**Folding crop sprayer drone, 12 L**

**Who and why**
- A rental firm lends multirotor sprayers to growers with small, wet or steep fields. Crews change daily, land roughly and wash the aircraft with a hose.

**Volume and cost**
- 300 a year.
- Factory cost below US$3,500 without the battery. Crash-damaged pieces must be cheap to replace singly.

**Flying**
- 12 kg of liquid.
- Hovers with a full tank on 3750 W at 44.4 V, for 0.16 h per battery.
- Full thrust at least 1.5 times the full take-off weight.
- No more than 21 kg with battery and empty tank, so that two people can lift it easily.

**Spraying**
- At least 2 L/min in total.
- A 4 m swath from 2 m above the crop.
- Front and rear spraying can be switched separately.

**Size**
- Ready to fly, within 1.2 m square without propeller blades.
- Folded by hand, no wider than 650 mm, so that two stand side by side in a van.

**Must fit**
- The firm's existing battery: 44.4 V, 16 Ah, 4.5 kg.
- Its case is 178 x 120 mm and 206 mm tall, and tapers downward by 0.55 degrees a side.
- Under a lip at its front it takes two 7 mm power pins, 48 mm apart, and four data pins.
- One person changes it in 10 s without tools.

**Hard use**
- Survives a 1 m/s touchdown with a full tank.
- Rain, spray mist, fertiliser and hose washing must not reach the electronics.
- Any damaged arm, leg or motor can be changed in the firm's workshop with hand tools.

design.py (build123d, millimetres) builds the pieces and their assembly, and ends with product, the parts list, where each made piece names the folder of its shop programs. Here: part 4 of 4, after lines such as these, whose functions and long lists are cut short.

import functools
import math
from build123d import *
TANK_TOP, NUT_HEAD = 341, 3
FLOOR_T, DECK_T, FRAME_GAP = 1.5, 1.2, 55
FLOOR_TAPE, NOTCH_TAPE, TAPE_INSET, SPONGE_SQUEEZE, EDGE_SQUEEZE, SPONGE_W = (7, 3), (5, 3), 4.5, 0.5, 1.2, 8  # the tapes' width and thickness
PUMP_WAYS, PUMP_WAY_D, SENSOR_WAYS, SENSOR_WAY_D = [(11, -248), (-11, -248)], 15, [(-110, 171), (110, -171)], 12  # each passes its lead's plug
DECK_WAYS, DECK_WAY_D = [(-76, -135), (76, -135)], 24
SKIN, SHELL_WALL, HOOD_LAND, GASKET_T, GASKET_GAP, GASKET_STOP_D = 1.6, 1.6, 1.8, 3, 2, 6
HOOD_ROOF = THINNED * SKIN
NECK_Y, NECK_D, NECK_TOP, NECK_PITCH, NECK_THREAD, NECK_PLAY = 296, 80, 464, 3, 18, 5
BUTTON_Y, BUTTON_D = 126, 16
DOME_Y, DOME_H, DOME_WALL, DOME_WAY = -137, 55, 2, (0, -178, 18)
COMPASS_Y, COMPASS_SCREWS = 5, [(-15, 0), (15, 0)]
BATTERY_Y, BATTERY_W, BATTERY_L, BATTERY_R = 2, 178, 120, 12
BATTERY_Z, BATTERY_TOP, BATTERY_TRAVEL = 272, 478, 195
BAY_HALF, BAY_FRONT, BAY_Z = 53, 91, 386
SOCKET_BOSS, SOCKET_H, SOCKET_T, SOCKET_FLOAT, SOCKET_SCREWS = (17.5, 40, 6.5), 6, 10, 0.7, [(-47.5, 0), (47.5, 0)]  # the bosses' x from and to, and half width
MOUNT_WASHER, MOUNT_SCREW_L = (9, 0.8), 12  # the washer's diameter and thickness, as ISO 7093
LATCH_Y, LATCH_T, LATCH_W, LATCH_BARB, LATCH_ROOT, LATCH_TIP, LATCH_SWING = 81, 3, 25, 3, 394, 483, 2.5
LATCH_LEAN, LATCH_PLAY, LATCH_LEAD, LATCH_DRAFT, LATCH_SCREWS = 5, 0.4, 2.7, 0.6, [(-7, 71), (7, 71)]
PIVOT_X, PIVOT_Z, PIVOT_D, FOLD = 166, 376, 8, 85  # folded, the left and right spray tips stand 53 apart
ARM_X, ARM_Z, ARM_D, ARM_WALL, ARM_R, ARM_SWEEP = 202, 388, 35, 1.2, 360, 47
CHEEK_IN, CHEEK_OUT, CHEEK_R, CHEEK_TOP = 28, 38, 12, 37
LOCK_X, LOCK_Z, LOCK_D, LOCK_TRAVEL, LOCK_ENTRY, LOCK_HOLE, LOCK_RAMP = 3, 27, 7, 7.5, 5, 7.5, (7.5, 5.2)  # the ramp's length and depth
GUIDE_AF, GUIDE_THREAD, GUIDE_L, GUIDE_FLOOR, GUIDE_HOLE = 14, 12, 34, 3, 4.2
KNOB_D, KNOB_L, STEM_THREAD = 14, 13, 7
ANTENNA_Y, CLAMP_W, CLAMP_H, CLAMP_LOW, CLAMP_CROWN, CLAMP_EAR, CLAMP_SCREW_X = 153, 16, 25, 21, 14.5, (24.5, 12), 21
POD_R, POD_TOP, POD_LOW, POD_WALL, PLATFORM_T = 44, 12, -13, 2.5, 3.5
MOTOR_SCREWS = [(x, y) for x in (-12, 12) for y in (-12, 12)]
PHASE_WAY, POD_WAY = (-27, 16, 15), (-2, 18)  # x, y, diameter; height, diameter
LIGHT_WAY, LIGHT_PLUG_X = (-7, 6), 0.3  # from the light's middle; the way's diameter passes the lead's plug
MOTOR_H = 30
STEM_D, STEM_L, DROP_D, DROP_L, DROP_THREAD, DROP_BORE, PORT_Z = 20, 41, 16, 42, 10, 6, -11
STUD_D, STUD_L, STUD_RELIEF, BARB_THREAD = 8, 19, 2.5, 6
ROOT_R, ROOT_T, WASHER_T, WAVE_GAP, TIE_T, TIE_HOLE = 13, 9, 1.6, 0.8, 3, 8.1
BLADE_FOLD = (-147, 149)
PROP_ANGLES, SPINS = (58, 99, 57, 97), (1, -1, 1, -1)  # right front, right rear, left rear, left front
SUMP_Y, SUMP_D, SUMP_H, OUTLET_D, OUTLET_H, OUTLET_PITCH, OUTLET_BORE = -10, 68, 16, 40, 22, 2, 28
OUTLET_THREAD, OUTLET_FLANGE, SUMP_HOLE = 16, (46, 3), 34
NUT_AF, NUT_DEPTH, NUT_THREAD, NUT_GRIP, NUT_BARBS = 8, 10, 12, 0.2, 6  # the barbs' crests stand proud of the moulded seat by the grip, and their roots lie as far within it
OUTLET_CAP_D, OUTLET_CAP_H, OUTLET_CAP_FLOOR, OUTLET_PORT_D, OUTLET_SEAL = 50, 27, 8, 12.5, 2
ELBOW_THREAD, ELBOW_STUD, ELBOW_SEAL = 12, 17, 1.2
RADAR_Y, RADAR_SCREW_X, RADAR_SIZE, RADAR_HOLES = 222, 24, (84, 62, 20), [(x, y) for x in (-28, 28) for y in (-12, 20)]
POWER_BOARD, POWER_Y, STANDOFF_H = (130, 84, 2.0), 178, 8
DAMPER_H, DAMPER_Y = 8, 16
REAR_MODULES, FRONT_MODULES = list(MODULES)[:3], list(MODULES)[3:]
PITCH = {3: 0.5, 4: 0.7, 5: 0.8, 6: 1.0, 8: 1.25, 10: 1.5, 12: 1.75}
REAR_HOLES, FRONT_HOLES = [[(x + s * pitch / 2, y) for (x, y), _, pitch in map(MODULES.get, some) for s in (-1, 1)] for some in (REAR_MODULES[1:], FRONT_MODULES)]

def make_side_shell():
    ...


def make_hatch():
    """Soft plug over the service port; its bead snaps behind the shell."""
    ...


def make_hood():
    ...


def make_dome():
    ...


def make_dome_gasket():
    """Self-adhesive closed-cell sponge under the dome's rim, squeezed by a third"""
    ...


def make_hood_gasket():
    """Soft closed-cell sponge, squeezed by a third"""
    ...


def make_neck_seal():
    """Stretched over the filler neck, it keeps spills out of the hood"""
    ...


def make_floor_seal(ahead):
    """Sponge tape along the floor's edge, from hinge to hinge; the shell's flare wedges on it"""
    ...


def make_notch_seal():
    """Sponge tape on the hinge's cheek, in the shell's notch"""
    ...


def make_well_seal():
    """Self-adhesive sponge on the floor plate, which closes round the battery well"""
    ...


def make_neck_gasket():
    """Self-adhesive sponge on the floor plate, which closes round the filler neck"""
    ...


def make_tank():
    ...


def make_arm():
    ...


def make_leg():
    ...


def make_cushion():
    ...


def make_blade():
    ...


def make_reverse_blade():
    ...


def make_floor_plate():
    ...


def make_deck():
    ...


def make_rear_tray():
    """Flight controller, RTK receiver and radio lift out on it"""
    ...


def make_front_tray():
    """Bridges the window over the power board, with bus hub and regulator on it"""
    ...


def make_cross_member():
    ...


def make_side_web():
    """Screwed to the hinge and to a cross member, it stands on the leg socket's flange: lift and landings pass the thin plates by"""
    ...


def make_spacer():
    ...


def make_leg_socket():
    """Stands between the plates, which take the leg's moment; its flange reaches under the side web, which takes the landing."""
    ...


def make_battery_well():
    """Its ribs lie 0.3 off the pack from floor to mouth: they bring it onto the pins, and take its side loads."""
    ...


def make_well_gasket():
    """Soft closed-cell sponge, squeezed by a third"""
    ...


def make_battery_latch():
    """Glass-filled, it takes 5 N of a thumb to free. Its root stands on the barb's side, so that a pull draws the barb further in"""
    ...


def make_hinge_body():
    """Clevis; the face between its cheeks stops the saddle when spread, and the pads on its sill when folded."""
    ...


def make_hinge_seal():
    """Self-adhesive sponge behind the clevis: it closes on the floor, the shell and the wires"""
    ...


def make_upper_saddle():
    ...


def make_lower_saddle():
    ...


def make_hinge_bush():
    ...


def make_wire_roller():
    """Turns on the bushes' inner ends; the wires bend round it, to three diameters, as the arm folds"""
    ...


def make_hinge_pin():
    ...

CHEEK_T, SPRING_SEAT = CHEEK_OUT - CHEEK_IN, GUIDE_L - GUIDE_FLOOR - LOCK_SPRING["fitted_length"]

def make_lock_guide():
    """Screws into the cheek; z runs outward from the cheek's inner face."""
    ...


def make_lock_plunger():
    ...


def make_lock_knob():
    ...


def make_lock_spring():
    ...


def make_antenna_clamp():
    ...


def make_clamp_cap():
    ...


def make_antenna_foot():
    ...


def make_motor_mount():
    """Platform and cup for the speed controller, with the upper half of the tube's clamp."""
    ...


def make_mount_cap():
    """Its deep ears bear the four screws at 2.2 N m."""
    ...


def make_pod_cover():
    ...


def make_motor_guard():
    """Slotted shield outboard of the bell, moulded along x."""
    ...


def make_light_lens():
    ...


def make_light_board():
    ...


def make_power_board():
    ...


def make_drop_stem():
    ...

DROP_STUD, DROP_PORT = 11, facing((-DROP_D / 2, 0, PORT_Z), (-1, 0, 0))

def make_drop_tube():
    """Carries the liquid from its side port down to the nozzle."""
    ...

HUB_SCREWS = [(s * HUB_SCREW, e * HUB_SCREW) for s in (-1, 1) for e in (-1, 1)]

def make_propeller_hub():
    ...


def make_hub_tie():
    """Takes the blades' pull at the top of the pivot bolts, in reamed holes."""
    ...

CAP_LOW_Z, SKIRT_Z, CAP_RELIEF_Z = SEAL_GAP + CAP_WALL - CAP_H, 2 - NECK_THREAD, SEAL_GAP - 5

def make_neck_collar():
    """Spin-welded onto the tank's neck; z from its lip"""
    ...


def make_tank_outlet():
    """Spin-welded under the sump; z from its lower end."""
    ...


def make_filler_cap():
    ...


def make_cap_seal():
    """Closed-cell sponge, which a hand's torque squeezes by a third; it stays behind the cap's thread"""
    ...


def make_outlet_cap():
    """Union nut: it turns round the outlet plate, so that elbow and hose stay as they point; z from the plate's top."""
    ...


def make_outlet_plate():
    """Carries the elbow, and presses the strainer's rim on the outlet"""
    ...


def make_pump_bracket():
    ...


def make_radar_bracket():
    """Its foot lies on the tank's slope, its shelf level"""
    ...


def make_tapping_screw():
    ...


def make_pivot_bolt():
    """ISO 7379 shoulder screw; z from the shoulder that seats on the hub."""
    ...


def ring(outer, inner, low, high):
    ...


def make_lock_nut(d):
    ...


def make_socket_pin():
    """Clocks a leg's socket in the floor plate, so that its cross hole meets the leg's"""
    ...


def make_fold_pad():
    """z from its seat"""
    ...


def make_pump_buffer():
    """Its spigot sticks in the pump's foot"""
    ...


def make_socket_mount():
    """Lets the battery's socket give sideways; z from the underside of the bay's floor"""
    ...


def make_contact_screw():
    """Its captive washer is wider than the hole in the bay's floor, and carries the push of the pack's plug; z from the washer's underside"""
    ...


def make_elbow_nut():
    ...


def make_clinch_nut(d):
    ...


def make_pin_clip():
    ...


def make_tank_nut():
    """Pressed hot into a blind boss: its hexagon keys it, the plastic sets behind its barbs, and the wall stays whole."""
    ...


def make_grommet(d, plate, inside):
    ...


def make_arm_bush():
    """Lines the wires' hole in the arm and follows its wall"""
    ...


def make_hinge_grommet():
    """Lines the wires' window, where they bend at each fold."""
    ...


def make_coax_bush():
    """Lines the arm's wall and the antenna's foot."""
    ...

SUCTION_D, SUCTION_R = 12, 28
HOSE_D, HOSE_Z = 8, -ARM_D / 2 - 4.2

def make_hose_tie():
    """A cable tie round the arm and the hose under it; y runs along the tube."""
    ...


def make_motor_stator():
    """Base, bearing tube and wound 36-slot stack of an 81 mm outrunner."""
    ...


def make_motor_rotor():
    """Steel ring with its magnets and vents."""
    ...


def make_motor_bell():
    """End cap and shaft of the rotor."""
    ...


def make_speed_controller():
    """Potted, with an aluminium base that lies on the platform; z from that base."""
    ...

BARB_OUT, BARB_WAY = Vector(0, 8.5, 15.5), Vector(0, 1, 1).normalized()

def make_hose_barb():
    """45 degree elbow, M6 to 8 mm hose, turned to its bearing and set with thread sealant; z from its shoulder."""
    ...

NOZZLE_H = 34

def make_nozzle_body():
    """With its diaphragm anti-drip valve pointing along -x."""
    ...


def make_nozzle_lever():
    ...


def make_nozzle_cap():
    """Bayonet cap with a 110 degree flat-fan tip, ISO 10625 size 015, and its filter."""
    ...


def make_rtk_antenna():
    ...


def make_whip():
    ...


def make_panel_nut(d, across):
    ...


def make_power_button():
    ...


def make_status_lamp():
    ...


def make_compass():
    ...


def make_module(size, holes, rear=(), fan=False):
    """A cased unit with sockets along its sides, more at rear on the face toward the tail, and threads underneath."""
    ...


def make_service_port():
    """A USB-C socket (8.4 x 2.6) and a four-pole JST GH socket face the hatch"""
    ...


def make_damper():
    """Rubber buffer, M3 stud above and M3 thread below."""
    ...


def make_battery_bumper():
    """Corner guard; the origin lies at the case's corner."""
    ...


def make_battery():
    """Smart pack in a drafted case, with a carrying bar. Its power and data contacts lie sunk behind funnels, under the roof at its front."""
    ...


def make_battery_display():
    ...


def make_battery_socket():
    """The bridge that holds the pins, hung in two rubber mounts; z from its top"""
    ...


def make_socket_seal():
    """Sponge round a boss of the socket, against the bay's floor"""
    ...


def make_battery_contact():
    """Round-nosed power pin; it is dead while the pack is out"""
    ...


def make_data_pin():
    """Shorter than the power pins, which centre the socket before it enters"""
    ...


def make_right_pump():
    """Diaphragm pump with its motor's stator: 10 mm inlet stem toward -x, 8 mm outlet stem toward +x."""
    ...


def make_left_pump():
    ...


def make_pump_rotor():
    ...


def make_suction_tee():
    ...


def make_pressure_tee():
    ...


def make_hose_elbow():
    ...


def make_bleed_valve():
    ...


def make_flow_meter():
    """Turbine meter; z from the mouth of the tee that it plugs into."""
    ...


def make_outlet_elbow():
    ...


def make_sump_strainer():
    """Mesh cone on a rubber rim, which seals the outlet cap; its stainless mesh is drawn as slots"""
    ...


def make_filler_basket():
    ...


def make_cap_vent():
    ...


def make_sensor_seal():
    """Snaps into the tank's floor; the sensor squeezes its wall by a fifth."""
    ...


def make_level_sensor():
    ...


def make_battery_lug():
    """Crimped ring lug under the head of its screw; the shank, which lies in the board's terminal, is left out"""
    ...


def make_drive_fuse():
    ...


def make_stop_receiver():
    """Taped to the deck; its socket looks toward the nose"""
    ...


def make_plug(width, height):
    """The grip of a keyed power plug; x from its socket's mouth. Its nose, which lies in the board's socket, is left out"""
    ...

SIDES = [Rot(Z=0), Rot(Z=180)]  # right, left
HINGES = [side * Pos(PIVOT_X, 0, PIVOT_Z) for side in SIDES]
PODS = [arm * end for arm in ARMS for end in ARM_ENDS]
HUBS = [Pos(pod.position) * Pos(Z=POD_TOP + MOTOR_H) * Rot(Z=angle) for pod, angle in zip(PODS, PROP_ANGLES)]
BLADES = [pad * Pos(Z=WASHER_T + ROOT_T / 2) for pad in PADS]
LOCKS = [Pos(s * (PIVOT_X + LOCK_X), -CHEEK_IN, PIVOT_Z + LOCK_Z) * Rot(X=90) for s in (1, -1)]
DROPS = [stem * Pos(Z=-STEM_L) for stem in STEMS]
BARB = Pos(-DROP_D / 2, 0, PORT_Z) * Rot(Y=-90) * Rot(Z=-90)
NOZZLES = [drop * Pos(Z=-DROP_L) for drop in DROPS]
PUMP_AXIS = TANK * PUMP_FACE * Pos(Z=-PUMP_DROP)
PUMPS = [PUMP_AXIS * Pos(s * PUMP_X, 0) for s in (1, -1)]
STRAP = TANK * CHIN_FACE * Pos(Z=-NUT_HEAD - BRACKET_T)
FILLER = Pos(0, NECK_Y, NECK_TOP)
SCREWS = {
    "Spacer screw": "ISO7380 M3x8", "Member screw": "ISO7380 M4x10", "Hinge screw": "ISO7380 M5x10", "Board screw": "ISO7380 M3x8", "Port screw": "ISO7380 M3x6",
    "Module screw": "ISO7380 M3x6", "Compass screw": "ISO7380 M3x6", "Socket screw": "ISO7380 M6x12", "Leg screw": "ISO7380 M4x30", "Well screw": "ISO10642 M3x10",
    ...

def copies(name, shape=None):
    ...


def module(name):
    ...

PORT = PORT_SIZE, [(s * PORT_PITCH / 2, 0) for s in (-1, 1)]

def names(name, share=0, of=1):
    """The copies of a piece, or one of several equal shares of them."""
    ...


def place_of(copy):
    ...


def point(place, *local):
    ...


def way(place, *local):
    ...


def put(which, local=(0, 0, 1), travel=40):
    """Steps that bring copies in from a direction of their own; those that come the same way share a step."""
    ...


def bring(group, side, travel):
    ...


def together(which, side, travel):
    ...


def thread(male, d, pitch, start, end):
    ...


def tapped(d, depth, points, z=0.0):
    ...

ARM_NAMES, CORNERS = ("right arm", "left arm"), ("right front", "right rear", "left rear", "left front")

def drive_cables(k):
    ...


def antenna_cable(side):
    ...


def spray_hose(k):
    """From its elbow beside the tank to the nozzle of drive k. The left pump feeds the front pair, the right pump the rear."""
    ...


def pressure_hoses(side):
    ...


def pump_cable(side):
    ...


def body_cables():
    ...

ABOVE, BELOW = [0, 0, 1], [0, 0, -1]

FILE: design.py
def rail_steps(k):
    """A hinge body with its two side webs; their tabs locate it in the floor plate."""
    def some(name):
        return names(name, k, 2)

    return [{"group": f"rail {k + 1}", "steps": [{"put": some("Hinge body")}, *put(some("Hinge grommet"), (-1, 0, 0), 15), *put(some("Hinge seal"), BELOW), *put(some("Fold pad"), travel=15),
                                                 *put(some("Side web"), (1, 0, 0), 20), *put(some("Ear screw"), travel=15), *put(some("Notch seal"), travel=60)]},
            bring(f"rail {k + 1}", ABOVE, 80)]


def frame_steps():
    spacers, screws = names("Spacer"), names("Spacer screw")
    return [
        {"put": ["Floor plate-1"]}, *put("Standoff"), *put("Well seal"), *put("Neck gasket"), *put("Front seal"), *put("Rear seal"), *rail_steps(0), *rail_steps(1),
        together(names("Cross member"), ABOVE, 80), *put("Web screw"),
        *put("Pump grommet"), *put("Sensor grommet"), *put(spacers[:5], travel=70),
        *put(screws[:5]), *put(names("Member screw", 0, 2)), *put(names("Hinge screw", 0, 2)),
        *put("Service port"), *put("Port screw"),
        {"group": "deck", "steps": [{"put": ["Deck-1"]}, *put("Deck nut"), *put("Grommet"), *put(spacers[5:]), *put(screws[10:])]},
        bring("deck", ABOVE, 80), *put(screws[5:10]), *put(names("Member screw", 1, 2)), *put(names("Hinge screw", 1, 2)),
        *[step for k in range(4) for step in ({"group": f"leg socket {k + 1}", "steps": [{"put": names("Leg socket", k, 4)}, *put(names("Socket pin", k, 4))]}, bring(f"leg socket {k + 1}", BELOW, 90))],
        *put("Socket screw"),
        {"group": "well", "steps": [{"put": ["Battery well-1"]}, together(["Battery latch-1"], ABOVE, 110), *put("Latch screw", travel=110), *put("Latch nut"), *put("Socket mount", travel=100),
                                    together(["Battery socket-1", *names("Battery contact"), *names("Data pin"), *names("Socket seal")], BELOW, 40), *put("Contact screw", travel=100)]},
        bring("well", ABOVE, 220), *put("Well screw")]


def electronics_steps():
    """All from above, with the aircraft whole but for its hood."""
    screws = names("Module screw")
    return [
        {"group": "power board", "steps": [{"put": ["Power board-1"]}, *put("Drive fuse", travel=20)]},
        bring("power board", ABOVE, 90), *put("Board screw", travel=70), *put("Battery lug", travel=70),
        *[{"put": [plug], "path": [way(place_of(plug), *move) for move in ((10, 0, 0), (0, 0, 32), (-25, 0, 0), (0, 0, 50))]} for plug in names("Drive plug") + names("Pump plug") + names("Regulator plug")],
        {"group": "flight controller", "steps": [{"put": ["Flight controller-1"]}, *put("Damper", BELOW, 20)]},
        {"group": "rear tray", "steps": [{"put": ["Rear tray-1"]}, bring("flight controller", ABOVE, 40), *put([f"{name}-1" for name in REAR_MODULES[1:]]), *put(screws[:-len(FRONT_HOLES)])]},
        {"group": "front tray", "steps": [{"put": ["Front tray-1"]}, *put([f"{name}-1" for name in FRONT_MODULES]), *put(screws[-len(FRONT_HOLES):])]},
        bring("rear tray", ABOVE, 70), bring("front tray", ABOVE, 70), *put("Tray screw"), *put("Stop receiver", travel=90)]


def tank_steps():
    below = way(PUMP_AXIS, 0, 0, -1)
    return [
        {"group": "outlet", "steps": [{"put": ["Outlet cap-1"]}, *put("Outlet plate"), *put("Elbow seal", BELOW), *put("Outlet elbow", BELOW), *put("Elbow nut")]},
        {"group": "bracket", "steps": [{"put": ["Pump bracket-1"]}, *put("Pump nut")]},
        {"group": "left pump", "steps": [{"put": ["Left pump-1", "Pump rotor-2"]}, *put(["Pressure tee-2"], (1, 0, 0)), *put(names("Pump buffer", 1, 2))]},
        {"group": "pumps", "steps": [{"put": ["Right pump-1", "Pump rotor-1"]}, *put(["Pressure tee-1"], (1, 0, 0)), *put(names("Pump buffer", 0, 2)),
                                     *put("Suction tee", (-1, 0, 0)), *put("Flow meter", BELOW), bring("left pump", [-1, 0, 0], 40)]},
        {"group": "radar", "steps": [{"put": ["Radar bracket-1"]}, *put("Radar"), *put("Radar screw")]},
        {"group": "tank", "steps": [{"put": ["Tank-1"]}, *put("Neck collar"), *put("Tank outlet", BELOW), *put("Tank nut"), *put("Sensor seal", BELOW), *put("Level sensor", BELOW),
                                    *put("Sump strainer", BELOW, 50), bring("outlet", BELOW, 70), bring("bracket", below, 40), bring("radar", way(STRAP, 0, 0, -1), 40),
                                    *put("Bracket screw"), bring("pumps", below, 80), *put("Pump screw", travel=70), *put("Suction clip", travel=15)]},
        bring("tank", BELOW, 160), *put("Tank screw", travel=130),
        *[step for k in (0, 1) for step in ({"group": f"leg {k + 1}", "steps": [{"put": names("Leg", k, 2)}, {"put": names("Cushion", k, 2), "along": f"Leg-{k + 1}"}]},
                                            {"put": [f"@leg {k + 1}"], "path": [[0, 0, -44], way(SIDES[k], 120, 0, 0)]})],
        *put("Leg screw"), *put("Hose elbow", (1, 0, 0)), *put("Bleed valve", (1, 0, 0))]


def pod_groups(k):
    def some(name):
        return names(name, k, 4)

    return [
        {"group": f"{CORNERS[k]} drive", "steps": [{"put": some("Motor mount")}, *put(some("Phase bush"), travel=10), together(some("Motor stator") + some("Motor rotor") + some("Motor bell"), ABOVE, 40), *put(some("Motor screw")),
                                                   *put(some("Speed controller"), BELOW), *put(some("Controller screw"))]},
        {"group": f"{CORNERS[k]} nozzle", "steps": [{"put": some("Pod cover")}, *put(some("Drop stem"), BELOW), *put(some("Stem screw")), *put(some("Drop tube"), BELOW),
                                                    *put(some("Hose barb")), *put(some("Hose clip"), travel=15), together(some("Nozzle body") + some("Nozzle lever") + some("Nozzle cap"), BELOW, 30)]}]


def pod_steps(k):
    def some(name):
        return names(name, k, 4)

    return [bring(f"{CORNERS[k]} drive", ABOVE, 50), *put(some("Clocking screw")), *put(some("Mount cap"), BELOW), *put(some("Cap screw")), *put(some("Lead bush"), BELOW, 10),
            *put(some("Light board")), *put(some("Light lens"), BELOW), *put(some("Lens screw")), bring(f"{CORNERS[k]} nozzle", BELOW, 40), *put(some("Cover screw")),
            *put(some("Motor guard"), (1, 0, 0)), *put(some("Guard screw"))]


def arm_steps(k):
    def some(name):
        return names(name, k, 2)

    arm = ARM_NAMES[k]
    return [
        *pod_groups(2 * k), *pod_groups(2 * k + 1),
        {"group": f"{arm} saddle", "steps": [{"put": some("Lower saddle")}, together(some("Wire roller"), ABOVE, 30), *put(some("Hinge bush"))]},
        {"group": arm, "steps": [{"put": some("Arm")}, *put(some("Arm bush"), (-1, 0, 0), 15), bring(f"{arm} saddle", BELOW, 40), *put(some("Upper saddle")), *put(some("Key bolt"), travel=70), *put(some("Key nut")),
                                 *put(some("Tongue screw") + some("Lug screw")), *put(some("Coax bush"), travel=20), *put(some("Antenna clamp")), *put(some("Clamp cap")), *put(some("Clamp screw")),
                                 *put(some("Antenna foot")), *put(some("RTK antenna")), *pod_steps(2 * k), *pod_steps(2 * k + 1), {"put": some("Hose tie"), "in_place": "tied"}]},
        bring(arm, way(SIDES[k], 1, 0, 0), 60), *put(some("Hinge pin"), travel=90), *put(some("Pin clip"), (-1, 0, 0), 20),
        {"group": f"{arm} lock", "steps": [{"put": some("Lock guide")}, *put(some("Lock spring"), BELOW), *put(some("Lock plunger"), BELOW, 50), *put(some("Lock knob"))]},
        bring(f"{arm} lock", [0, -1, 0], 25)]


def blade_steps(k):
    """Washers and blades are threaded on their bolts, which stand in the tie, and go onto the hub with them."""
    def some(name):
        return names(name, k, 4)

    return [{"group": f"{CORNERS[k]} blades", "steps": [{"put": some("Hub tie")}, *put(some("Pivot bolt")), *put(some("Wave washer"), BELOW), *put(some("Upper washer"), BELOW),
                                                        *put(BLADE_COPIES[2 * k:2 * k + 2], BELOW), *put(some("Lower washer"), BELOW)]},
            bring(f"{CORNERS[k]} blades", ABOVE, 40)]


def closing_steps():
    return [
        {"group": "dome", "steps": [{"put": ["Dome-1"]}, *put("Whip antenna"), *put("Whip nut", BELOW, 70)]},
        {"group": "hood", "steps": [{"put": ["Hood-1"]}, *put("Power button"), *put("Button nut", BELOW), *put("Dome grommet"), *put("Compass"), *put("Compass screw"),
                                    *put("Dome gasket"), bring("dome", ABOVE, 40), *put("Dome screw")]},
        {"group": "hood gasket", "steps": [{"put": ["Hood gasket-1"]}, *put("Gasket stop")]},
        *put("Well gasket"), bring("hood gasket", ABOVE, 100), bring("hood", ABOVE, 100), *put("Hood screw"), *put("Neck seal", travel=50),
        *put("Propeller hub"), *put("Hub screw"), *[step for k in range(4) for step in blade_steps(k)],
        *put("Filler basket", travel=100), {"group": "filler cap", "steps": [{"put": ["Filler cap-1"]}, *put("Cap vent"), *put("Cap seal", BELOW)]}, bring("filler cap", ABOVE, 50),
        together(["Battery-1", "Battery display-1", *names("Battery bumper")], ABOVE, 220)]


def made(name, material, finish, **more):
    return {name: {"folder": name.lower().replace(" ", "_"), "material": material, "finish": finish, **more}}


def bought(name, sold_as, finish, material, grams, **more):
    return {name: {"bought": sold_as, "finish": finish, "material": material, "grams": grams, **more}}


ALLOY, STAINLESS = "aluminium 6061-T6", "stainless steel 303"
RED, BLACK, BLACK_PLASTIC, WHITE, NATURAL = "#b3202e anodised aluminium", "#161618 anodised aluminium", "black plastic", "white plastic", "#eef0ea plastic"
MOTOR = "outrunner motor 8118, 110 rpm/V, 44.4 V, 1300 W, 2700 W at peak"  # 5 N m at 4300 rpm takes 59 A and lifts 141 N
PUMP = "brushless motor 44.4 V 60 W with diaphragm pump head and 10 and 8 mm stems, 5 L/min, 3.5 bar, IP67"
PACK = "smart lithium battery 12S 44.4 V 16 Ah with 250 A fuse, protection board, thermistor and CAN data contacts"
NOZZLE = "anti-drip spray nozzle with 110-015 flat-fan tip, 0.6 L/min, on a self-sealing union M10 x 1"
SOCKET = "anti-spark blind-mate battery socket 300 A with two 7 mm pins and four data pins"
TAPE = "self-adhesive closed-cell EPDM sponge tape {} x {}"
ON_ARM = ["Arm", "Upper saddle", "Lower saddle", "Hinge bush", "Wire roller", "Arm bush", "Tongue screw", "Lug screw", "Key bolt", "Key nut", "Antenna clamp", "Clamp cap", "Clamp screw", "Antenna foot", "RTK antenna", "Hose tie",
          "Motor mount", "Mount cap", "Cap screw", "Clocking screw", "Motor stator", "Motor screw", "Speed controller", "Controller screw", "Pod cover", "Cover screw", "Motor guard", "Guard screw",
          "Phase bush", "Coax bush", "Lead bush", "Light board", "Light lens", "Lens screw", "Drop stem", "Stem screw", "Drop tube", "Hose barb", "Hose clip", "Nozzle body", "Nozzle lever", "Nozzle cap"]
ON_ROTOR = ["Motor rotor", "Motor bell", "Propeller hub", "Hub screw", "Hub tie", "Pivot bolt", "Lower washer", "Upper washer", "Wave washer"]
BLADE_COPIES = ["Blade-1", "Blade-2", "Reverse blade-1", "Reverse blade-2", "Blade-3", "Blade-4", "Reverse blade-3", "Reverse blade-4"]
BLADE_NAMES = [f"{corner} blade {k}" for corner in CORNERS for k in (1, 2)]
ROTORS, SIDE_NAMES = [f"{corner} rotor" for corner in CORNERS], ("right", "left")
ALONG_ARM = {rotor: (90 - angle) * spin for rotor, angle, spin in zip(ROTORS, PROP_ANGLES, SPINS)}

if __name__ == "__main__":
    assembly = Compound(children=[
        *copies("Floor plate", make_floor_plate()),  # Floor plate
        *copies("Deck", make_deck()),  # Deck
        *copies("Cross member", make_cross_member()),  # Cross member
        *copies("Side web", make_side_web()),  # Side web
        *copies("Web screw"),  # Web screw
        *copies("Ear screw"),  # Ear screw
        *copies("Front seal", make_floor_seal(1)),  # Front seal
        *copies("Rear seal", make_floor_seal(-1)),  # Rear seal
        *copies("Notch seal", make_notch_seal()),  # Notch seal
        *copies("Well seal", make_well_seal()),  # Well seal
        *copies("Neck gasket", make_neck_gasket()),  # Neck gasket
        *copies("Spacer", make_spacer()),  # Spacer
        *copies("Spacer screw"),  # Spacer screw
        *copies("Member screw"),  # Member screw
        *copies("Hinge body", make_hinge_body()),  # Hinge body
        *copies("Hinge grommet", make_hinge_grommet()),  # Hinge grommet
        *copies("Hinge seal", make_hinge_seal()),  # Hinge seal
        *copies("Fold pad", make_fold_pad()),  # Fold pad
        *copies("Hinge screw"),  # Hinge screw
        *copies("Deck nut", make_clinch_nut(3)),  # Deck nut
        *copies("Grommet", make_grommet(DECK_WAY_D, DECK_T, 19)),  # Grommet
        *copies("Pump grommet", make_grommet(PUMP_WAY_D, FLOOR_T, 4.6)),  # Pump grommet
        *copies("Sensor grommet", make_grommet(SENSOR_WAY_D, FLOOR_T, 5.2)),  # Sensor grommet
        *copies("Standoff", ring(4.2, 3, 0, STANDOFF_H)),  # Standoff
        *copies("Power board", make_power_board()),  # Power board
        *copies("Board screw"),  # Board screw
        *copies("Drive fuse", make_drive_fuse()),  # Drive fuse
        *copies("Drive plug", make_plug(15.5, 8)),  # Drive plug
        *copies("Pump plug", make_plug(13, 5.2)),  # Pump plug
        *copies("Regulator plug", make_plug(10, 5.2)),  # Regulator plug
        *copies("Battery lug", make_battery_lug()),  # Battery lug
        *copies("Service port", make_service_port()),  # Service port
        *copies("Port screw"),  # Port screw
        *copies("Rear tray", make_rear_tray()),  # Rear tray
        *copies("Front tray", make_front_tray()),  # Front tray
        *copies("Tray screw"),  # Tray screw
        *copies("Flight controller", make_module(*module("Flight controller"))),  # Flight controller
        *copies("RTK receiver", make_module(*module("RTK receiver"))),  # RTK receiver
        *copies("Radio", make_module(*module("Radio"), fan=True)),  # Radio
        *copies("Bus hub", make_module(*module("Bus hub"))),  # Bus hub
        *copies("Regulator", make_module(*module("Regulator"))),  # Regulator
        *copies("Damper", make_damper()),  # Damper
        *copies("Stop receiver", make_stop_receiver()),  # Stop receiver
        *copies("Module screw"),  # Module screw
        *copies("Leg socket", make_leg_socket()),  # Leg socket
        *copies("Socket pin", make_socket_pin()),  # Socket pin
        *copies("Socket screw"),  # Socket screw
        *copies("Leg", make_leg()),  # Leg
        *copies("Leg screw"),  # Leg screw
        *copies("Cushion", make_cushion()),  # Cushion
        *copies("Battery well", make_battery_well()),  # Battery well
        *copies("Well screw"),  # Well screw
        *copies("Well gasket", make_well_gasket()),  # Well gasket
        *copies("Battery socket", make_battery_socket()),  # Battery socket
        *copies("Battery contact", make_battery_contact()),  # Battery contact
        *copies("Data pin", make_data_pin()),  # Data pin
        *copies("Socket seal", make_socket_seal()),  # Socket seal
        *copies("Socket mount", make_socket_mount()),  # Socket mount
        *copies("Contact screw", make_contact_screw()),  # Contact screw
        *copies("Battery latch", make_battery_latch()),  # Battery latch
        *copies("Latch screw"),  # Latch screw
        *copies("Latch nut", make_lock_nut(3)),  # Latch nut
        *copies("Battery", make_battery()),  # Battery
        *copies("Battery bumper", make_battery_bumper()),  # Battery bumper
        *copies("Battery display", make_battery_display()),  # Battery display
        *copies("Side shell", make_side_shell()),  # Side shell
        *copies("Shell screw"),  # Shell screw
        *copies("Hatch", make_hatch()),  # Hatch
        *copies("Status lamp", make_status_lamp()),  # Status lamp
        *copies("Hood gasket", make_hood_gasket()),  # Hood gasket
        *copies("Gasket stop", ring(GASKET_STOP_D, 3.2, 0, GASKET_GAP)),  # Gasket stop
        *copies("Hood", make_hood()),  # Hood
        *copies("Hood screw"),  # Hood screw
        *copies("Neck seal", make_neck_seal()),  # Neck seal
        *copies("Dome grommet", make_grommet(DOME_WAY[2], HOOD_ROOF, 13)),  # Dome grommet
        *copies("Power button", make_power_button()),  # Power button
        *copies("Button nut", make_panel_nut(BUTTON_D, 19)),  # Button nut
        *copies("Compass", make_compass()),  # Compass
        *copies("Compass screw"),  # Compass screw
        *copies("Dome", make_dome()),  # Dome
        *copies("Dome gasket", make_dome_gasket()),  # Dome gasket
        *copies("Dome screw", make_tapping_screw()),  # Dome screw
        *copies("Whip antenna", make_whip()),  # Whip antenna
        *copies("Whip nut", make_panel_nut(6, 10)),  # Whip nut
        *copies("Tank", make_tank()),  # Tank
        *copies("Neck collar", make_neck_collar()),  # Neck collar
        *copies("Tank outlet", make_tank_outlet()),  # Tank outlet
        *copies("Tank nut", make_tank_nut()),  # Tank nut
        *copies("Tank screw"),  # Tank screw
        *copies("Filler cap", make_filler_cap()),  # Filler cap
        *copies("Cap seal", make_cap_seal()),  # Cap seal
        *copies("Cap vent", make_cap_vent()),  # Cap vent
        *copies("Filler basket", make_filler_basket()),  # Filler basket
        *copies("Outlet cap", make_outlet_cap()),  # Outlet cap
        *copies("Outlet plate", make_outlet_plate()),  # Outlet plate
        *copies("Sump strainer", make_sump_strainer()),  # Sump strainer
        *copies("Outlet elbow", make_outlet_elbow()),  # Outlet elbow
        *copies("Elbow seal", ring(18, ELBOW_THREAD, 0, 1.5)),  # Elbow seal
        *copies("Elbow nut", make_elbow_nut()),  # Elbow nut
        *copies("Sensor seal", make_sensor_seal()),  # Sensor seal
        *copies("Level sensor", make_level_sensor()),  # Level sensor
        *copies("Suction clip", ring(SUCTION_D + 1.2, SUCTION_D, 0, 6)),  # Suction clip
        *copies("Pump bracket", make_pump_bracket()),  # Pump bracket
        *copies("Bracket screw"),  # Bracket screw
        *copies("Pump nut", make_clinch_nut(4)),  # Pump nut
        *copies("Pump buffer", make_pump_buffer()),  # Pump buffer
        *copies("Pump screw"),  # Pump screw
        *copies("Right pump", make_right_pump()),  # Right pump
        *copies("Left pump", make_left_pump()),  # Left pump
        *copies("Pump rotor", make_pump_rotor()),  # Pump rotor
        *copies("Suction tee", make_suction_tee()),  # Suction tee
        *copies("Flow meter", make_flow_meter()),  # Flow meter
        *copies("Pressure tee", make_pressure_tee()),  # Pressure tee
        *copies("Hose elbow", make_hose_elbow()),  # Hose elbow
        *copies("Bleed valve", make_bleed_valve()),  # Bleed valve
        *copies("Radar bracket", make_radar_bracket()),  # Radar bracket
        *copies("Radar", make_module(RADAR_SIZE, RADAR_HOLES)),  # Radar
        *copies("Radar screw"),  # Radar screw
        *copies("Hinge pin", make_hinge_pin()),  # Hinge pin
        *copies("Pin clip", make_pin_clip()),  # Pin clip
        *copies("Lock guide", make_lock_guide()),  # Lock guide
        *copies("Lock plunger", make_lock_plunger()),  # Lock plunger
        *copies("Lock spring", make_lock_spring()),  # Lock spring
        *copies("Lock knob", make_lock_knob()),  # Lock knob
        *copies("Arm", make_arm()),  # Arm
        *copies("Upper saddle", make_upper_saddle()),  # Upper saddle
        *copies("Lower saddle", make_lower_saddle()),  # Lower saddle
        *copies("Hinge bush", make_hinge_bush()),  # Hinge bush
        *copies("Wire roller", make_wire_roller()),  # Wire roller
        *copies("Arm bush", make_arm_bush()),  # Arm bush
        *copies("Tongue screw"),  # Tongue screw
        *copies("Lug screw"),  # Lug screw
        *copies("Key bolt"),  # Key bolt
        *copies("Key nut", make_lock_nut(5)),  # Key nut
        *copies("Coax bush", make_coax_bush()),  # Coax bush
        *copies("Antenna clamp", make_antenna_clamp()),  # Antenna clamp
        *copies("Clamp cap", make_clamp_cap()),  # Clamp cap
        *copies("Clamp screw"),  # Clamp screw
        *copies("Antenna foot", make_antenna_foot()),  # Antenna foot
        *copies("RTK antenna", make_rtk_antenna()),  # RTK antenna
        *copies("Hose tie", make_hose_tie()),  # Hose tie
        *copies("Motor mount", make_motor_mount()),  # Motor mount
        *copies("Mount cap", make_mount_cap()),  # Mount cap
        *copies("Cap screw"),  # Cap screw
        *copies("Clocking screw"),  # Clocking screw
        *copies("Motor stator", make_motor_stator()),  # Motor stator
        *copies("Motor rotor", make_motor_rotor()),  # Motor rotor
        *copies("Motor bell", make_motor_bell()),  # Motor bell
        *copies("Motor screw"),  # Motor screw
        *copies("Phase bush", ring(PHASE_WAY[2] + 0.4, 12.6, 0, PLATFORM_T)),  # Phase bush
        *copies("Speed controller", make_speed_controller()),  # Speed controller
        *copies("Controller screw"),  # Controller screw
        *copies("Pod cover", make_pod_cover()),  # Pod cover
        *copies("Cover screw"),  # Cover screw
        *copies("Motor guard", make_motor_guard()),  # Motor guard
        *copies("Guard screw"),  # Guard screw
        *copies("Lead bush", ring(LIGHT_WAY[1] + 0.3, 2, 0, 5)),  # Lead bush
        *copies("Light board", make_light_board()),  # Light board
        *copies("Light lens", make_light_lens()),  # Light lens
        *copies("Lens screw"),  # Lens screw
        *copies("Drop stem", make_drop_stem()),  # Drop stem
        *copies("Stem screw"),  # Stem screw
        *copies("Drop tube", make_drop_tube()),  # Drop tube
        *copies("Hose barb", make_hose_barb()),  # Hose barb
        *copies("Hose clip", ring(HOSE_D + 1, HOSE_D, 0, 5)),  # Hose clip
        *copies("Nozzle body", make_nozzle_body()),  # Nozzle body
        *copies("Nozzle lever", make_nozzle_lever()),  # Nozzle lever
        *copies("Nozzle cap", make_nozzle_cap()),  # Nozzle cap
        *copies("Propeller hub", make_propeller_hub()),  # Propeller hub
        *copies("Hub screw"),  # Hub screw
        *copies("Hub tie", make_hub_tie()),  # Hub tie
        *copies("Pivot bolt", make_pivot_bolt()),  # Pivot bolt
        *copies("Lower washer", ring(16, 8.4, 0, WASHER_T)),  # Lower washer
        *copies("Upper washer", ring(16, 8.4, 0, WASHER_T)),  # Upper washer
        *copies("Wave washer", ring(16, 8.4, 0, 0.5)),  # Wave washer
        *copies("Blade", make_blade()),  # Blade
        *copies("Reverse blade", make_reverse_blade()),  # Reverse blade
    ])

    product = {
        "name": "Four-rotor 12 L crop sprayer",
        "yearly": 300,
        "pieces": {
            **made("Floor plate", ALLOY, BLACK), **made("Deck", ALLOY, BLACK), **made("Cross member", ALLOY, BLACK), **made("Side web", "aluminium 5052-H32", BLACK), **made("Spacer", ALLOY, RED),
            **made("Rear tray", ALLOY, BLACK), **made("Front tray", ALLOY, BLACK),
            **made("Hinge body", ALLOY, RED, threads=[thread(False, GUIDE_THREAD, 1, (LOCK_X, s * CHEEK_OUT, LOCK_Z), (LOCK_X, s * CHEEK_IN, LOCK_Z)) for s in (-1, 1)]),
            **made("Upper saddle", ALLOY, RED), **made("Lower saddle", ALLOY, RED), **made("Hinge bush", "phosphor bronze", "bronze"), **made("Wire roller", "acetal (POM)", BLACK_PLASTIC), **made("Hinge pin", "stainless steel 17-4 PH H1025", "stainless steel"),
            **made("Lock guide", STAINLESS, "stainless steel", threads=[thread(True, GUIDE_THREAD, 1, (0, 0, 0.3), (0, 0, CHEEK_T - 2))]),
            **made("Lock plunger", "stainless steel 316", "stainless steel", threads=[thread(True, 3, 0.5, (0, 0, GUIDE_L + 1.3), (0, 0, GUIDE_L + STEM_THREAD))]),
            **made("Lock knob", ALLOY, BLACK, threads=tapped(3, STEM_THREAD + 1.5, [(0, 0)])), **made("Lock spring", "stainless spring steel 301", "stainless steel"),
            **made("Arm", ALLOY, BLACK), **made("Antenna clamp", ALLOY, RED, threads=[thread(False, 10, 1, (0, 0, CLAMP_H), (0, 0, ARM_D / 2))]), **made("Clamp cap", ALLOY, RED),
            **made("Antenna foot", ALLOY, "aluminium", threads=[thread(True, 10, 1, (0, 0, -2), (0, 0, -7))]),
            **made("Motor mount", ALLOY, RED), **made("Mount cap", ALLOY, RED), **made("Pod cover", "PA6-GF30", BLACK_PLASTIC), **made("Motor guard", "PA6", BLACK_PLASTIC),
            **made("Light board", "FR4", "white plastic"), **made("Light lens", "copolyester", "clear green"), **made("Power board", "FR4", "green plastic"),
            **made("Drop stem", "PA6", BLACK_PLASTIC, threads=[thread(False, STUD_D, PITCH[STUD_D], (0, 0, -STEM_L), (0, 0, 0))]),
            **made("Drop tube", ALLOY, RED, threads=[thread(True, STUD_D, PITCH[STUD_D], (0, 0, STUD_RELIEF), (0, 0, STUD_L)), thread(True, DROP_THREAD, 1, (0, 0, -DROP_L - 2), (0, 0, -DROP_L - DROP_STUD))]),
            **made("Propeller hub", ALLOY, BLACK), **made("Hub tie", ALLOY, BLACK),
            **made("Leg", ALLOY, BLACK), **made("Leg socket", ALLOY, BLACK), **made("Cushion", "rubber EPDM", "black rubber"),
            **made("Battery well", "PA6-GF30", BLACK_PLASTIC), **made("Battery latch", "PA6-GF30", BLACK_PLASTIC),
            **made("Well gasket", "foam", "black rubber"), **made("Hood gasket", "foam", WHITE), **made("Cap seal", "foam", "black rubber"),  # closed-cell EPDM sponge
            **made("Well seal", "foam", "black rubber"), **made("Neck gasket", "foam", "black rubber"), **made("Hinge seal", "foam", "black rubber"), **made("Dome gasket", "foam", WHITE),
            **made("Neck seal", "rubber EPDM", "black rubber"), **made("Outlet plate", "acetal (POM)", WHITE),
            **made("Side shell", "ASA", WHITE), **made("Hatch", "silicone", WHITE), **made("Hood", "ASA", WHITE), **made("Dome", "ASA", WHITE),
            **made("Tank", "HDPE", NATURAL), **made("Neck collar", "HDPE", NATURAL, threads=[thread(True, NECK_D, NECK_PITCH, (0, 0, 0), (0, 0, -NECK_THREAD))]),
            **made("Tank outlet", "HDPE", NATURAL, threads=[thread(True, OUTLET_D, OUTLET_PITCH, (0, 0, 0), (0, 0, OUTLET_THREAD))]),
            **made("Filler cap", "PP", WHITE, threads=[thread(False, NECK_D, NECK_PITCH, (0, 0, SKIRT_Z), (0, 0, CAP_RELIEF_Z))]),
            **made("Outlet cap", "acetal (POM)", WHITE, threads=[thread(False, OUTLET_D, OUTLET_PITCH, (0, 0, 4), (0, 0, OUTLET_CAP_H - OUTLET_CAP_FLOOR))]),
            **made("Pump bracket", "aluminium 5052-H32", BLACK), **made("Radar bracket", "aluminium 5052-H32", BLACK),
            # Every screw in metal, the pivot bolts, lock guides and knobs are set with medium thread locker.
            **{name: {"bought": standard, "finish": "stainless steel"} for name, standard in {**SCREWS, "Elbow nut": "ISO4035 M12"}.items()},
            **{name: {"bought": standard} for name, standard in (
                ("Deck nut", "CLINCH M3"), ("Pump nut", "CLINCH M4"), ("Standoff", "STANDOFF M3x8"), ("Dome screw", "TAPPING 2.9x9.5"), ("Key nut", "ISO7040 M5"), ("Latch nut", "ISO10511 M3"), ("Pin clip", "DIN6799 7"),
                ("Lower washer", "NYLON M8"), ("Upper washer", "NYLON M8"), ("Wave washer", "DIN137 M8"))},
            **bought("Pivot bolt", "shoulder screw ISO 7379 8 x 16, M6, class 12.9, black zinc flake", "blackened steel", "steel", 13, threads=[thread(True, 6, 1, (0, 0, 0), (0, 0, -11))]),
            **bought("Tank nut", "barbed hexagon heat-set insert M5 with flange", "stainless steel", "stainless steel 304", 4, threads=tapped(5, -NUT_THREAD, [(0, 0)], NUT_HEAD)),
            **bought("Socket pin", "spring pin ISO 8752 2 x 5", "stainless steel", "stainless steel 304", 0.1), **bought("Fold pad", "push-in polyurethane buffer 12 x 5.5, 90 Shore A", "black rubber", "TPU", 0.8),

            **bought("Front seal", TAPE.format(*FLOOR_TAPE), "black rubber", "foam", 3), **bought("Rear seal", TAPE.format(*FLOOR_TAPE) + ", cut to length", "black rubber", "foam", 2.5),
            **bought("Notch seal", TAPE.format(*NOTCH_TAPE), "black rubber", "foam", 0.1), **bought("Arm bush", "edge-protecting cable bush 22 x 19 for tube", "black rubber", "rubber EPDM", 0.4),
            **bought("Socket mount", "rubber mounting grommet 6.5 x 2 on a steel sleeve, bore 3.2", "black rubber", "rubber EPDM", 0.4),  # its screw clamps the sleeve
            **bought("Contact screw", f"button head socket screw M3 x {MOUNT_SCREW_L} with captive large washer", "stainless steel", "stainless steel 304", 1.2,
                     threads=[thread(True, 3, PITCH[3], (0, 0, 0), (0, 0, MOUNT_WASHER[1] - MOUNT_SCREW_L))]),
            # Split grommets and bushes close round their leads once the plugs have passed; their slits are left out
            **bought("Grommet", "cable grommet 24 x 19 x 1.2", "black rubber", "rubber EPDM", 1.5), **bought("Pump grommet", "split cable grommet 15 x 4.6 x 1.5", "black rubber", "rubber EPDM", 1),
            **bought("Sensor grommet", "split cable grommet 12 x 5.2 x 1.5", "black rubber", "rubber EPDM", 0.6), **bought("Lead bush", "split cable bush 6 x 2 x 5", "black rubber", "silicone", 0.2),
            **bought("Phase bush", "cable bush 15 x 12.6 x 3.5", "black rubber", "silicone", 0.2), **bought("Coax bush", "split stepped cable bush 6 x 3.2 x 12", "black rubber", "silicone", 0.2),
            **bought("Hinge grommet", "oval cable grommet 24 x 16 x 7", "black rubber", "rubber EPDM", 1), **bought("Dome grommet", "cable grommet 18 x 13 x 1.4", "black rubber", "rubber EPDM", 1),
            **bought("Sensor seal", "sensor grommet 16 x 11 x 2.8", "black rubber", "rubber EPDM", 1), **bought("Elbow seal", "flat seal 18 x 12 x 1.5", "black rubber", "rubber EPDM", 0.3),
            **bought("Gasket stop", "spacer 6 x 3.2 x 2", "aluminium", "aluminium", 0.1), **bought("Battery lug", "ring lug 8 AWG with M5 screw", "nickel", "copper", 6),
            **bought("Hose clip", "stepless hose clip 8", "stainless steel", "stainless steel 304", 0.6), **bought("Suction clip", "stepless hose clip 12", "stainless steel", "stainless steel 304", 1),
            **bought("Hose tie", "cable tie 4.8 x 200", BLACK_PLASTIC, "PA6", 1, flexible=True),
            **bought("Motor stator", MOTOR, "blackened steel", "steel", 310, threads=tapped(4, 7.5, MOTOR_SCREWS)), **bought("Motor rotor", MOTOR, "blackened steel", "steel", 125),
            **bought("Motor bell", MOTOR, RED, "aluminium", 65, threads=tapped(4, -6.4, HUB_SCREWS, MOTOR_H)),
            **bought("Speed controller", "potted brushless speed controller 12S 80 A with plug-in leads and 12 V lamp output", BLACK_PLASTIC, "aluminium", 75),
            **bought("Blade", "folding propeller blade 30 x 9 CCW, carbon-filled nylon", BLACK_PLASTIC, "PA6-GF30", 62),
            **bought("Reverse blade", "folding propeller blade 30 x 9 CW, carbon-filled nylon", BLACK_PLASTIC, "PA6-GF30", 62),
            **bought("Hose barb", "45 degree hose barb M6 x 6", "stainless steel", "stainless steel 316", 5, threads=[thread(True, 6, 1, (0, 0, 0), (0, 0, -BARB_THREAD))]),
            **bought("Nozzle body", NOZZLE, BLACK_PLASTIC, "PP", 24, threads=[thread(False, DROP_THREAD, 1, (0, 0, 0), (0, 0, -DROP_STUD - 1))]),
            **bought("Nozzle lever", NOZZLE, WHITE, "PP", 3), **bought("Nozzle cap", NOZZLE, "#dfeadb plastic", "PP", 9),
            **bought("RTK antenna", "helical GNSS antenna with hollow M6 stud, lead and 4 mm MMCX plug", BLACK_PLASTIC, "ABS", 20, threads=[thread(True, 6, 1, (0, 0, 0), (0, 0, -6))]),
            **bought("Whip antenna", "whip antenna 900 MHz, bulkhead", BLACK_PLASTIC, "ABS", 8, threads=[thread(True, 6, 0.75, (0, 0, 0), (0, 0, -8))]),
            **bought("Whip nut", "panel nut M6 x 0.75", "nickel", "brass C360", 1, threads=[thread(False, 6, 0.75, (0, 0, 0), (0, 0, -3))]),
            **bought("Power button", "sealed push button 16 mm, 5 V", RED, "aluminium", 12, threads=[thread(True, BUTTON_D, 1, (0, 0, 0), (0, 0, -12))]),
            **bought("Button nut", "panel nut M16 x 1", "nickel", "brass C360", 3, threads=[thread(False, BUTTON_D, 1, (0, 0, 0), (0, 0, -3))]),
            **bought("Status lamp", "sealed LED indicator 6 mm, 5 V", BLACK_PLASTIC, "PC", 2), **bought("Compass", "GNSS and compass module 5 V", BLACK_PLASTIC, "ABS", 35, threads=tapped(3, 7, COMPASS_SCREWS)),
            **{name: entry for name, sold_as, grams in (
                ("Flight controller", "agricultural flight controller 5 V with gyros, accelerometers and barometer", 85), ("RTK receiver", "dual-antenna RTK receiver 5 V", 60),
                ("Radio", "data radio 12 V with fan", 70), ("Bus hub", "CAN bus hub 12 V", 40), ("Regulator", "power module 60 V to 5 V 3 A and 12 V 3 A, with off input", 45))
               for entry in bought(name, sold_as, BLACK_PLASTIC, "aluminium", grams, threads=tapped(3, 7, module(name)[1])).values()},
            **bought("Drive plug", "XT60 plug 60 A", "yellow plastic", "PA6", 4), **bought("Pump plug", "MR30 three-pole plug 15 A", "yellow plastic", "PA6", 2),
            **bought("Regulator plug", "XT30 plug 30 A", "yellow plastic", "PA6", 1),
            **bought("Drive fuse", "fast surface-mount fuse 80 A, 75 V DC, opens within 1 s at 250 A", WHITE, "PA6-GF30", 2),
            **bought("Stop receiver", "2.4 GHz stop receiver 5 V with switched output, and guarded hand switch", BLACK_PLASTIC, "ABS", 12),
            **bought("Service port", "USB and CAN service socket", BLACK_PLASTIC, "ABS", 15, threads=tapped(3, 7, PORT[1])),
            **bought("Radar", "terrain radar 24 GHz, 12 V, IP67", BLACK_PLASTIC, "ABS", 95, threads=tapped(3, 7, RADAR_HOLES)),
            **bought("Damper", "vibration damper 10 x 8, M3", "black rubber", "steel", 2, threads=[*tapped(3, 6, [(0, 0)]), thread(True, 3, 0.5, (0, 0, DAMPER_H), (0, 0, DAMPER_H + 5))]),  # rubber between steel ends
            **bought("Battery", PACK, WHITE, "PC-ABS", 4450), **bought("Battery bumper", PACK, "black rubber", "TPU", 10), **bought("Battery display", PACK, "dark grey plastic", "PC", 10),
            **bought("Battery contact", SOCKET, "gold", "copper", 12), **bought("Data pin", SOCKET, "gold", "brass C360", 0.2), **bought("Socket seal", SOCKET, "black rubber", "foam", 0.1),
            **bought("Battery socket", SOCKET, BLACK_PLASTIC, "PA6-GF30", 30, threads=tapped(3, -8.5, SOCKET_SCREWS)),
            **bought("Right pump", PUMP, BLACK_PLASTIC, "PA6-GF30", 328), **bought("Left pump", PUMP, BLACK_PLASTIC, "PA6-GF30", 328), **bought("Pump rotor", PUMP, "#c0245c anodised aluminium", "aluminium", 60),
            **bought("Pump buffer", "rubber mount 12 x 7 on a steel sleeve, bore 4.2", "black rubber", "rubber EPDM", 2),  # its screw clamps the sleeve
            **bought("Suction tee", "push-in reducing tee 10 x 12 x 10", WHITE, "PP", 14), **bought("Pressure tee", "push-in tee 8", BLACK_PLASTIC, "PP", 6),
            **bought("Hose elbow", "push-in elbow 8", BLACK_PLASTIC, "PP", 5), **bought("Bleed valve", "push-in bleed valve 8", BLACK_PLASTIC, "PP", 10),
            **bought("Flow meter", "turbine flow meter 0.3 to 10 L/min, 5 V", WHITE, "acetal (POM)", 30),
            **bought("Outlet elbow", "bulkhead hose elbow M12 x 10", WHITE, "PP", 7, threads=[thread(True, ELBOW_THREAD, PITCH[ELBOW_THREAD], (0, 0, 0), (0, 0, ELBOW_STUD))]),
            **bought("Sump strainer", "cone strainer 50 mesh with sealing rim", "stainless steel", "rubber EPDM", 6), **bought("Filler basket", "filler strainer basket 66", WHITE, "PP", 14),
            **bought("Cap vent", "umbrella vent valve 10", "#b3202e plastic", "silicone", 1.5), **bought("Level sensor", "optical level sensor 12 mm, 5 V", BLACK_PLASTIC, "PPSU", 10)},
        "bodies": {
            "frame": ["Floor plate-1"],
            **{arm: [copy for name in ON_ARM for copy in names(name, k, 2)] for k, arm in enumerate(ARM_NAMES)},
            **{f"{side} lock": [f"Lock plunger-{k}", f"Lock knob-{k}"] for k, side in enumerate(SIDE_NAMES, 1)},
            **{rotor: [copy for name in ON_ROTOR for copy in names(name, k, 4)] for k, rotor in enumerate(ROTORS)},
            **{blade: [copy] for blade, copy in zip(BLADE_NAMES, BLADE_COPIES)},
            **{f"{side} pump": [f"Pump rotor-{k}"] for k, side in enumerate(SIDE_NAMES, 1)},
            "battery": ["Battery-1", "Battery display-1", *names("Battery bumper")],
            "filler cap": ["Filler cap-1", "Cap seal-1", "Cap vent-1"]},
        "joins": [
            *[[copy, host, how] for name, host, how in (
                ("Standoff", "Floor plate-1", "press"), ("Deck nut", "Deck-1", "press"), ("Grommet", "Deck-1", "snap"), ("Pump nut", "Pump bracket-1", "press"), ("Tank nut", "Tank-1", "press"),
                ("Front seal", "Floor plate-1", "glue"), ("Rear seal", "Floor plate-1", "glue"), ("Well seal", "Floor plate-1", "glue"), ("Neck gasket", "Floor plate-1", "glue"),
                ("Dome gasket", "Hood-1", "glue"), ("Gasket stop", "Hood gasket-1", "press"), ("Socket mount", "Battery well-1", "snap"),
                ("Stop receiver", "Deck-1", "glue"), ("Drive fuse", "Power board-1", "glue"),  # by tape and by solder
                ("Neck collar", "Tank-1", "weld"), ("Tank outlet", "Tank-1", "weld"), ("Sensor seal", "Tank-1", "snap"), ("Level sensor", "Sensor seal-1", "press"),
                ("Sump strainer", "Tank outlet-1", "press"), ("Filler basket", "Neck collar-1", "rests"),
                ("Pump grommet", "Floor plate-1", "snap"), ("Sensor grommet", "Floor plate-1", "snap"), ("Dome grommet", "Hood-1", "snap"), ("Hatch", "Side shell-1", "snap"), ("Status lamp", "Side shell-1", "snap"),
                ("Cap vent", "Filler cap-1", "snap"), ("Cap seal", "Filler cap-1", "press"), ("Neck seal", "Tank-1", "press"),
                ("Battery bumper", "Battery-1", "glue"), ("Battery display", "Battery-1", "glue")) for copy in names(name)],
            # Push-in fittings grip by a toothed collet and seal by an O-ring
            ["Flow meter-1", "Suction tee-1", "press"], *[[pump, tee, "press"] for k, pump in enumerate(("Right pump-1", "Left pump-1"), 1) for tee in ("Suction tee-1", f"Pressure tee-{k}")],
            *[[bush, seat, "press"] for name, host in (("Lead bush", "Mount cap"), ("Phase bush", "Motor mount"), ("Coax bush", "Arm"), ("Hinge grommet", "Hinge body"),
                                                          ("Arm bush", "Arm"), ("Socket pin", "Leg socket")) for bush, seat in zip(names(name), names(host))],
            *[join for k in (0, 1) for join in (
                [f"Pin clip-{k + 1}", f"Hinge pin-{k + 1}", "snap"], *[[pad, f"Hinge body-{k + 1}", "press"] for pad in names("Fold pad", k, 2)],
                *[[seal, f"Hinge body-{k + 1}", "glue"] for name in ("Hinge seal", "Notch seal") for seal in names(name, k, 2)],
                *[[buffer, f"{SIDE_NAMES[k].title()} pump-1", "press"] for buffer in names("Pump buffer", k, 2)],
                *[[bush, f"Lower saddle-{k + 1}", "press"] for bush in names("Hinge bush", k, 2)], *[[cushion, f"Leg-{k + 1}", "press"] for cushion in names("Cushion", k, 2)],
                *[[tie, f"Arm-{k + 1}", "tie"] for tie in names("Hose tie", k, 2)],
                *[[half, f"Arm-{k + 1}", "clamp"] for name in ("Upper saddle", "Antenna clamp", "Motor mount") for half in names(name, k, 2)])]],
        "joints": [
            *[{"name": f"{side} lock", "type": "slide", "on": "frame", "moves": f"{side} lock", "at": point(lock), "axis": [0, -1, 0], "range": [0, LOCK_TRAVEL]} for side, lock in zip(SIDE_NAMES, LOCKS)],
            *[{"name": f"{side} fold", "type": "hinge", "on": "frame", "moves": ARM_NAMES[k], "at": point(HINGES[k]), "axis": way(HINGES[k], 0, 1, 0), "range": [0, FOLD],
               "after": {f"{side} lock": LOCK_TRAVEL, **{rotor: ALONG_ARM[rotor] for rotor in ROTORS[2 * k:2 * k + 2]}}, "holds_by": [f"Lock plunger-{k + 1}", f"Upper saddle-{k + 1}"]}
              for k, side in enumerate(SIDE_NAMES)],
            *[{"name": rotor, "type": "hinge", "on": ARM_NAMES[k // 2], "moves": rotor, "at": point(HUBS[k]), "axis": [0, 0, SPINS[k]]} for k, rotor in enumerate(ROTORS)],
            *[{"name": blade, "type": "hinge", "on": ROTORS[k // 2], "moves": blade, "at": point(BLADES[k]), "axis": [0, 0, SPINS[k // 2]], "range": list(BLADE_FOLD),
               "holds_by": [f"Upper washer-{k + 1}", BLADE_COPIES[k]]} for k, blade in enumerate(BLADE_NAMES)],
            *[{"name": f"{side} pump", "type": "hinge", "on": "frame", "moves": f"{side} pump", "at": point(pump, 0, -52, 0), "axis": way(pump, 0, 1, 0)} for side, pump in zip(SIDE_NAMES, PUMPS)],
            {"name": "battery", "type": "slide", "on": "frame", "moves": "battery", "at": [0, BATTERY_Y, BAY_Z], "axis": [0, 0, 1], "range": [0, BATTERY_TRAVEL], "comes_out": True, "after": {"latch": LATCH_SWING},
             "holds_by": "hand"},  # let go, it sinks home, where the latch holds it
            {"name": "filler cap", "type": "screw", "on": "frame", "moves": "filler cap", "at": point(FILLER), "axis": [0, 0, 1], "pitch": NECK_PITCH, "range": [0, 360 * NECK_THREAD / NECK_PITCH], "comes_out": True}],
        "limbs": [{"name": "latch", "of": "Battery latch-1", "box": [[LATCH_Y - LATCH_LEAN - 1, LATCH_ROOT - BAY_Z, -LATCH_W / 2 - 1], [LATCH_Y + LATCH_T + 3, LATCH_TIP - BAY_Z + 1, LATCH_W / 2 + 1]],
                   "at": [0, LATCH_Y - LATCH_LEAN + LATCH_T / 2, LATCH_ROOT], "axis": [-1, 0, 0], "range": [0, LATCH_SWING]}],
        "stops": [
            *[{"joint": f"{side} {joint}", "at": value, "between": [f"{a}-{k}", f"{b}-{k}"]} for k, side in enumerate(SIDE_NAMES, 1) for joint, value, a, b in (
                ("fold", 0, "Upper saddle", "Hinge body"), ("lock", 0, "Lock knob", "Lock guide"), ("lock", LOCK_TRAVEL, "Lock plunger", "Lock guide"))],
            *[{"joint": f"{side} fold", "at": FOLD, "between": [f"Lower saddle-{k + 1}", names("Fold pad", k, 2)[0]]} for k, side in enumerate(SIDE_NAMES)],
            *[{"joint": blade, "at": value, "between": [BLADE_COPIES[k], stop]} for k, blade in enumerate(BLADE_NAMES) for value, stop in zip(BLADE_FOLD, (f"Propeller hub-{k // 2 + 1}", BLADE_COPIES[k ^ 1]))],
            {"joint": "battery", "at": 0, "between": ["Battery-1", "Battery well-1"]}],
        "springs": [{"copy": f"Lock spring-{k + 1}", "from": ["frame", point(lock, 0, 0, GUIDE_L - GUIDE_FLOOR)], "to": [f"{SIDE_NAMES[k]} lock", point(lock, 0, 0, SPRING_SEAT)]} for k, lock in enumerate(LOCKS)],
        "drives": [
            *[{"joint": rotor, "by": [f"Motor stator-{k}", f"Motor rotor-{k}"], "rated": 2.8, "peak": 5, "speed": 4300 * 6} for k, rotor in enumerate(ROTORS, 1)],
            *[{"joint": f"{side} pump", "by": [f"{side.title()} pump-1", f"Pump rotor-{k}"], "rated": 0.13, "peak": 0.25, "speed": 3500 * 6} for k, side in enumerate(SIDE_NAMES, 1)]],
        "tools": [{"on": "Tank-1", "at": [0, -9, 267], "payload_kg": 12}],  # the liquid; the tank takes 13.6 L
        "balances": True,  # it flies
        "carries": [{"on": ["Tank-1"], "newtons": 270}],  # 13.6 kg of liquid at full thrust
        # Rails. 44.4 V, 95 A in hover and 240 A peak: battery with its 250 A fuse, 300 A socket, three 8 AWG leads and three 85 A terminals a pole, power board.
        #   The pack reports cell voltages, temperature, current and charge over the socket's data pins and a lead to the bus hub.
        #   Each motor, 59 A at peak: 80 A fuse, XT60, 12 AWG pair through hinge and arm, 80 A speed controller, three phase leads; its command comes by a lead from the flight controller.
        #   Each pump: 5 A fuse, MR30 (1 minus, 2 command, 3 plus), cable down the tank's groove to the controller inside it; its command comes from the bus hub over the power board.
        # 12 V 3 A and 5 V 3 A: 5 A fuse, XT30, regulator. They feed flight controller, stop receiver, bus hub, RTK receiver, radio, compass, radar, flow meter, level sensor and status lamp.
        #   Radio and bus hub each take 12 V by a lead of their own from the regulator; the radar takes it from the bus hub.
        # 12 V 0.06 A: from each speed controller to the light under it.
        # The button or the stop receiver tells the regulator to switch the controls off, which stops all drives; pulling the battery isolates them.
        # Hoses stand among the cables. They are stiff polyurethane, and carry their elbows, bleed valves and clips
        "cables": [*[lead for k in range(4) for lead in (*drive_cables(k), spray_hose(k))],
                   *[lead for side in (0, 1) for lead in (antenna_cable(side), pump_cable(side), *pressure_hoses(side))], *body_cables()],
        "order": [*frame_steps(), *tank_steps(), *put("Side shell", travel=140), *put("Shell screw"), *put("Hatch"), *put("Status lamp"), *arm_steps(0), *arm_steps(1),
                  *electronics_steps(), *closing_steps()],
        "show": [
            {"move": {**ALONG_ARM, "right lock": LOCK_TRAVEL, "left lock": LOCK_TRAVEL, "latch": LATCH_SWING}, "seconds": 0.4},
            {"move": {"right fold": FOLD, "left fold": FOLD, "battery": 120}, "seconds": 1.1},
            {"move": {"right fold": 0, "left fold": 0, "battery": 0}, "seconds": 1.1},
            {"move": {"right lock": 0, "left lock": 0, "latch": 0}, "seconds": 0.3},
            {"light": True, "seconds": 0.3},
            {"move": {**{rotor: 2160 for rotor in ROTORS}, "right pump": 2880, "left pump": 2880}, "seconds": 3, "steady": True}],
        "spec": {
            "grams": 16000,
            "volts": 44.4, "watts": 3750, "run_hours": 0.16,
            "loads": [{"on": "Motor mount-1", "newtons": 150, "way": ABOVE, "at": point(PODS[0], 0, 0, POD_TOP)},  # a rotor's full thrust, twice that of hover
                      {"in": "Tank-1", "bar": 0.05}, {"in": "Filler cap-1", "bar": 0.05},  # the tank is vented: it bears only the head of its liquid
                      {"in": "Drop tube-1", "bar": 3.5}],
            "flows": [{"of": "water", "bar": 3.5, "in": point(DROPS[k] * BARB, *(BARB_OUT - BARB_WAY)), "out": point(NOZZLES[k], 0, 0, -NOZZLE_H - 24), "bore": 3} for k in range(4)]}}
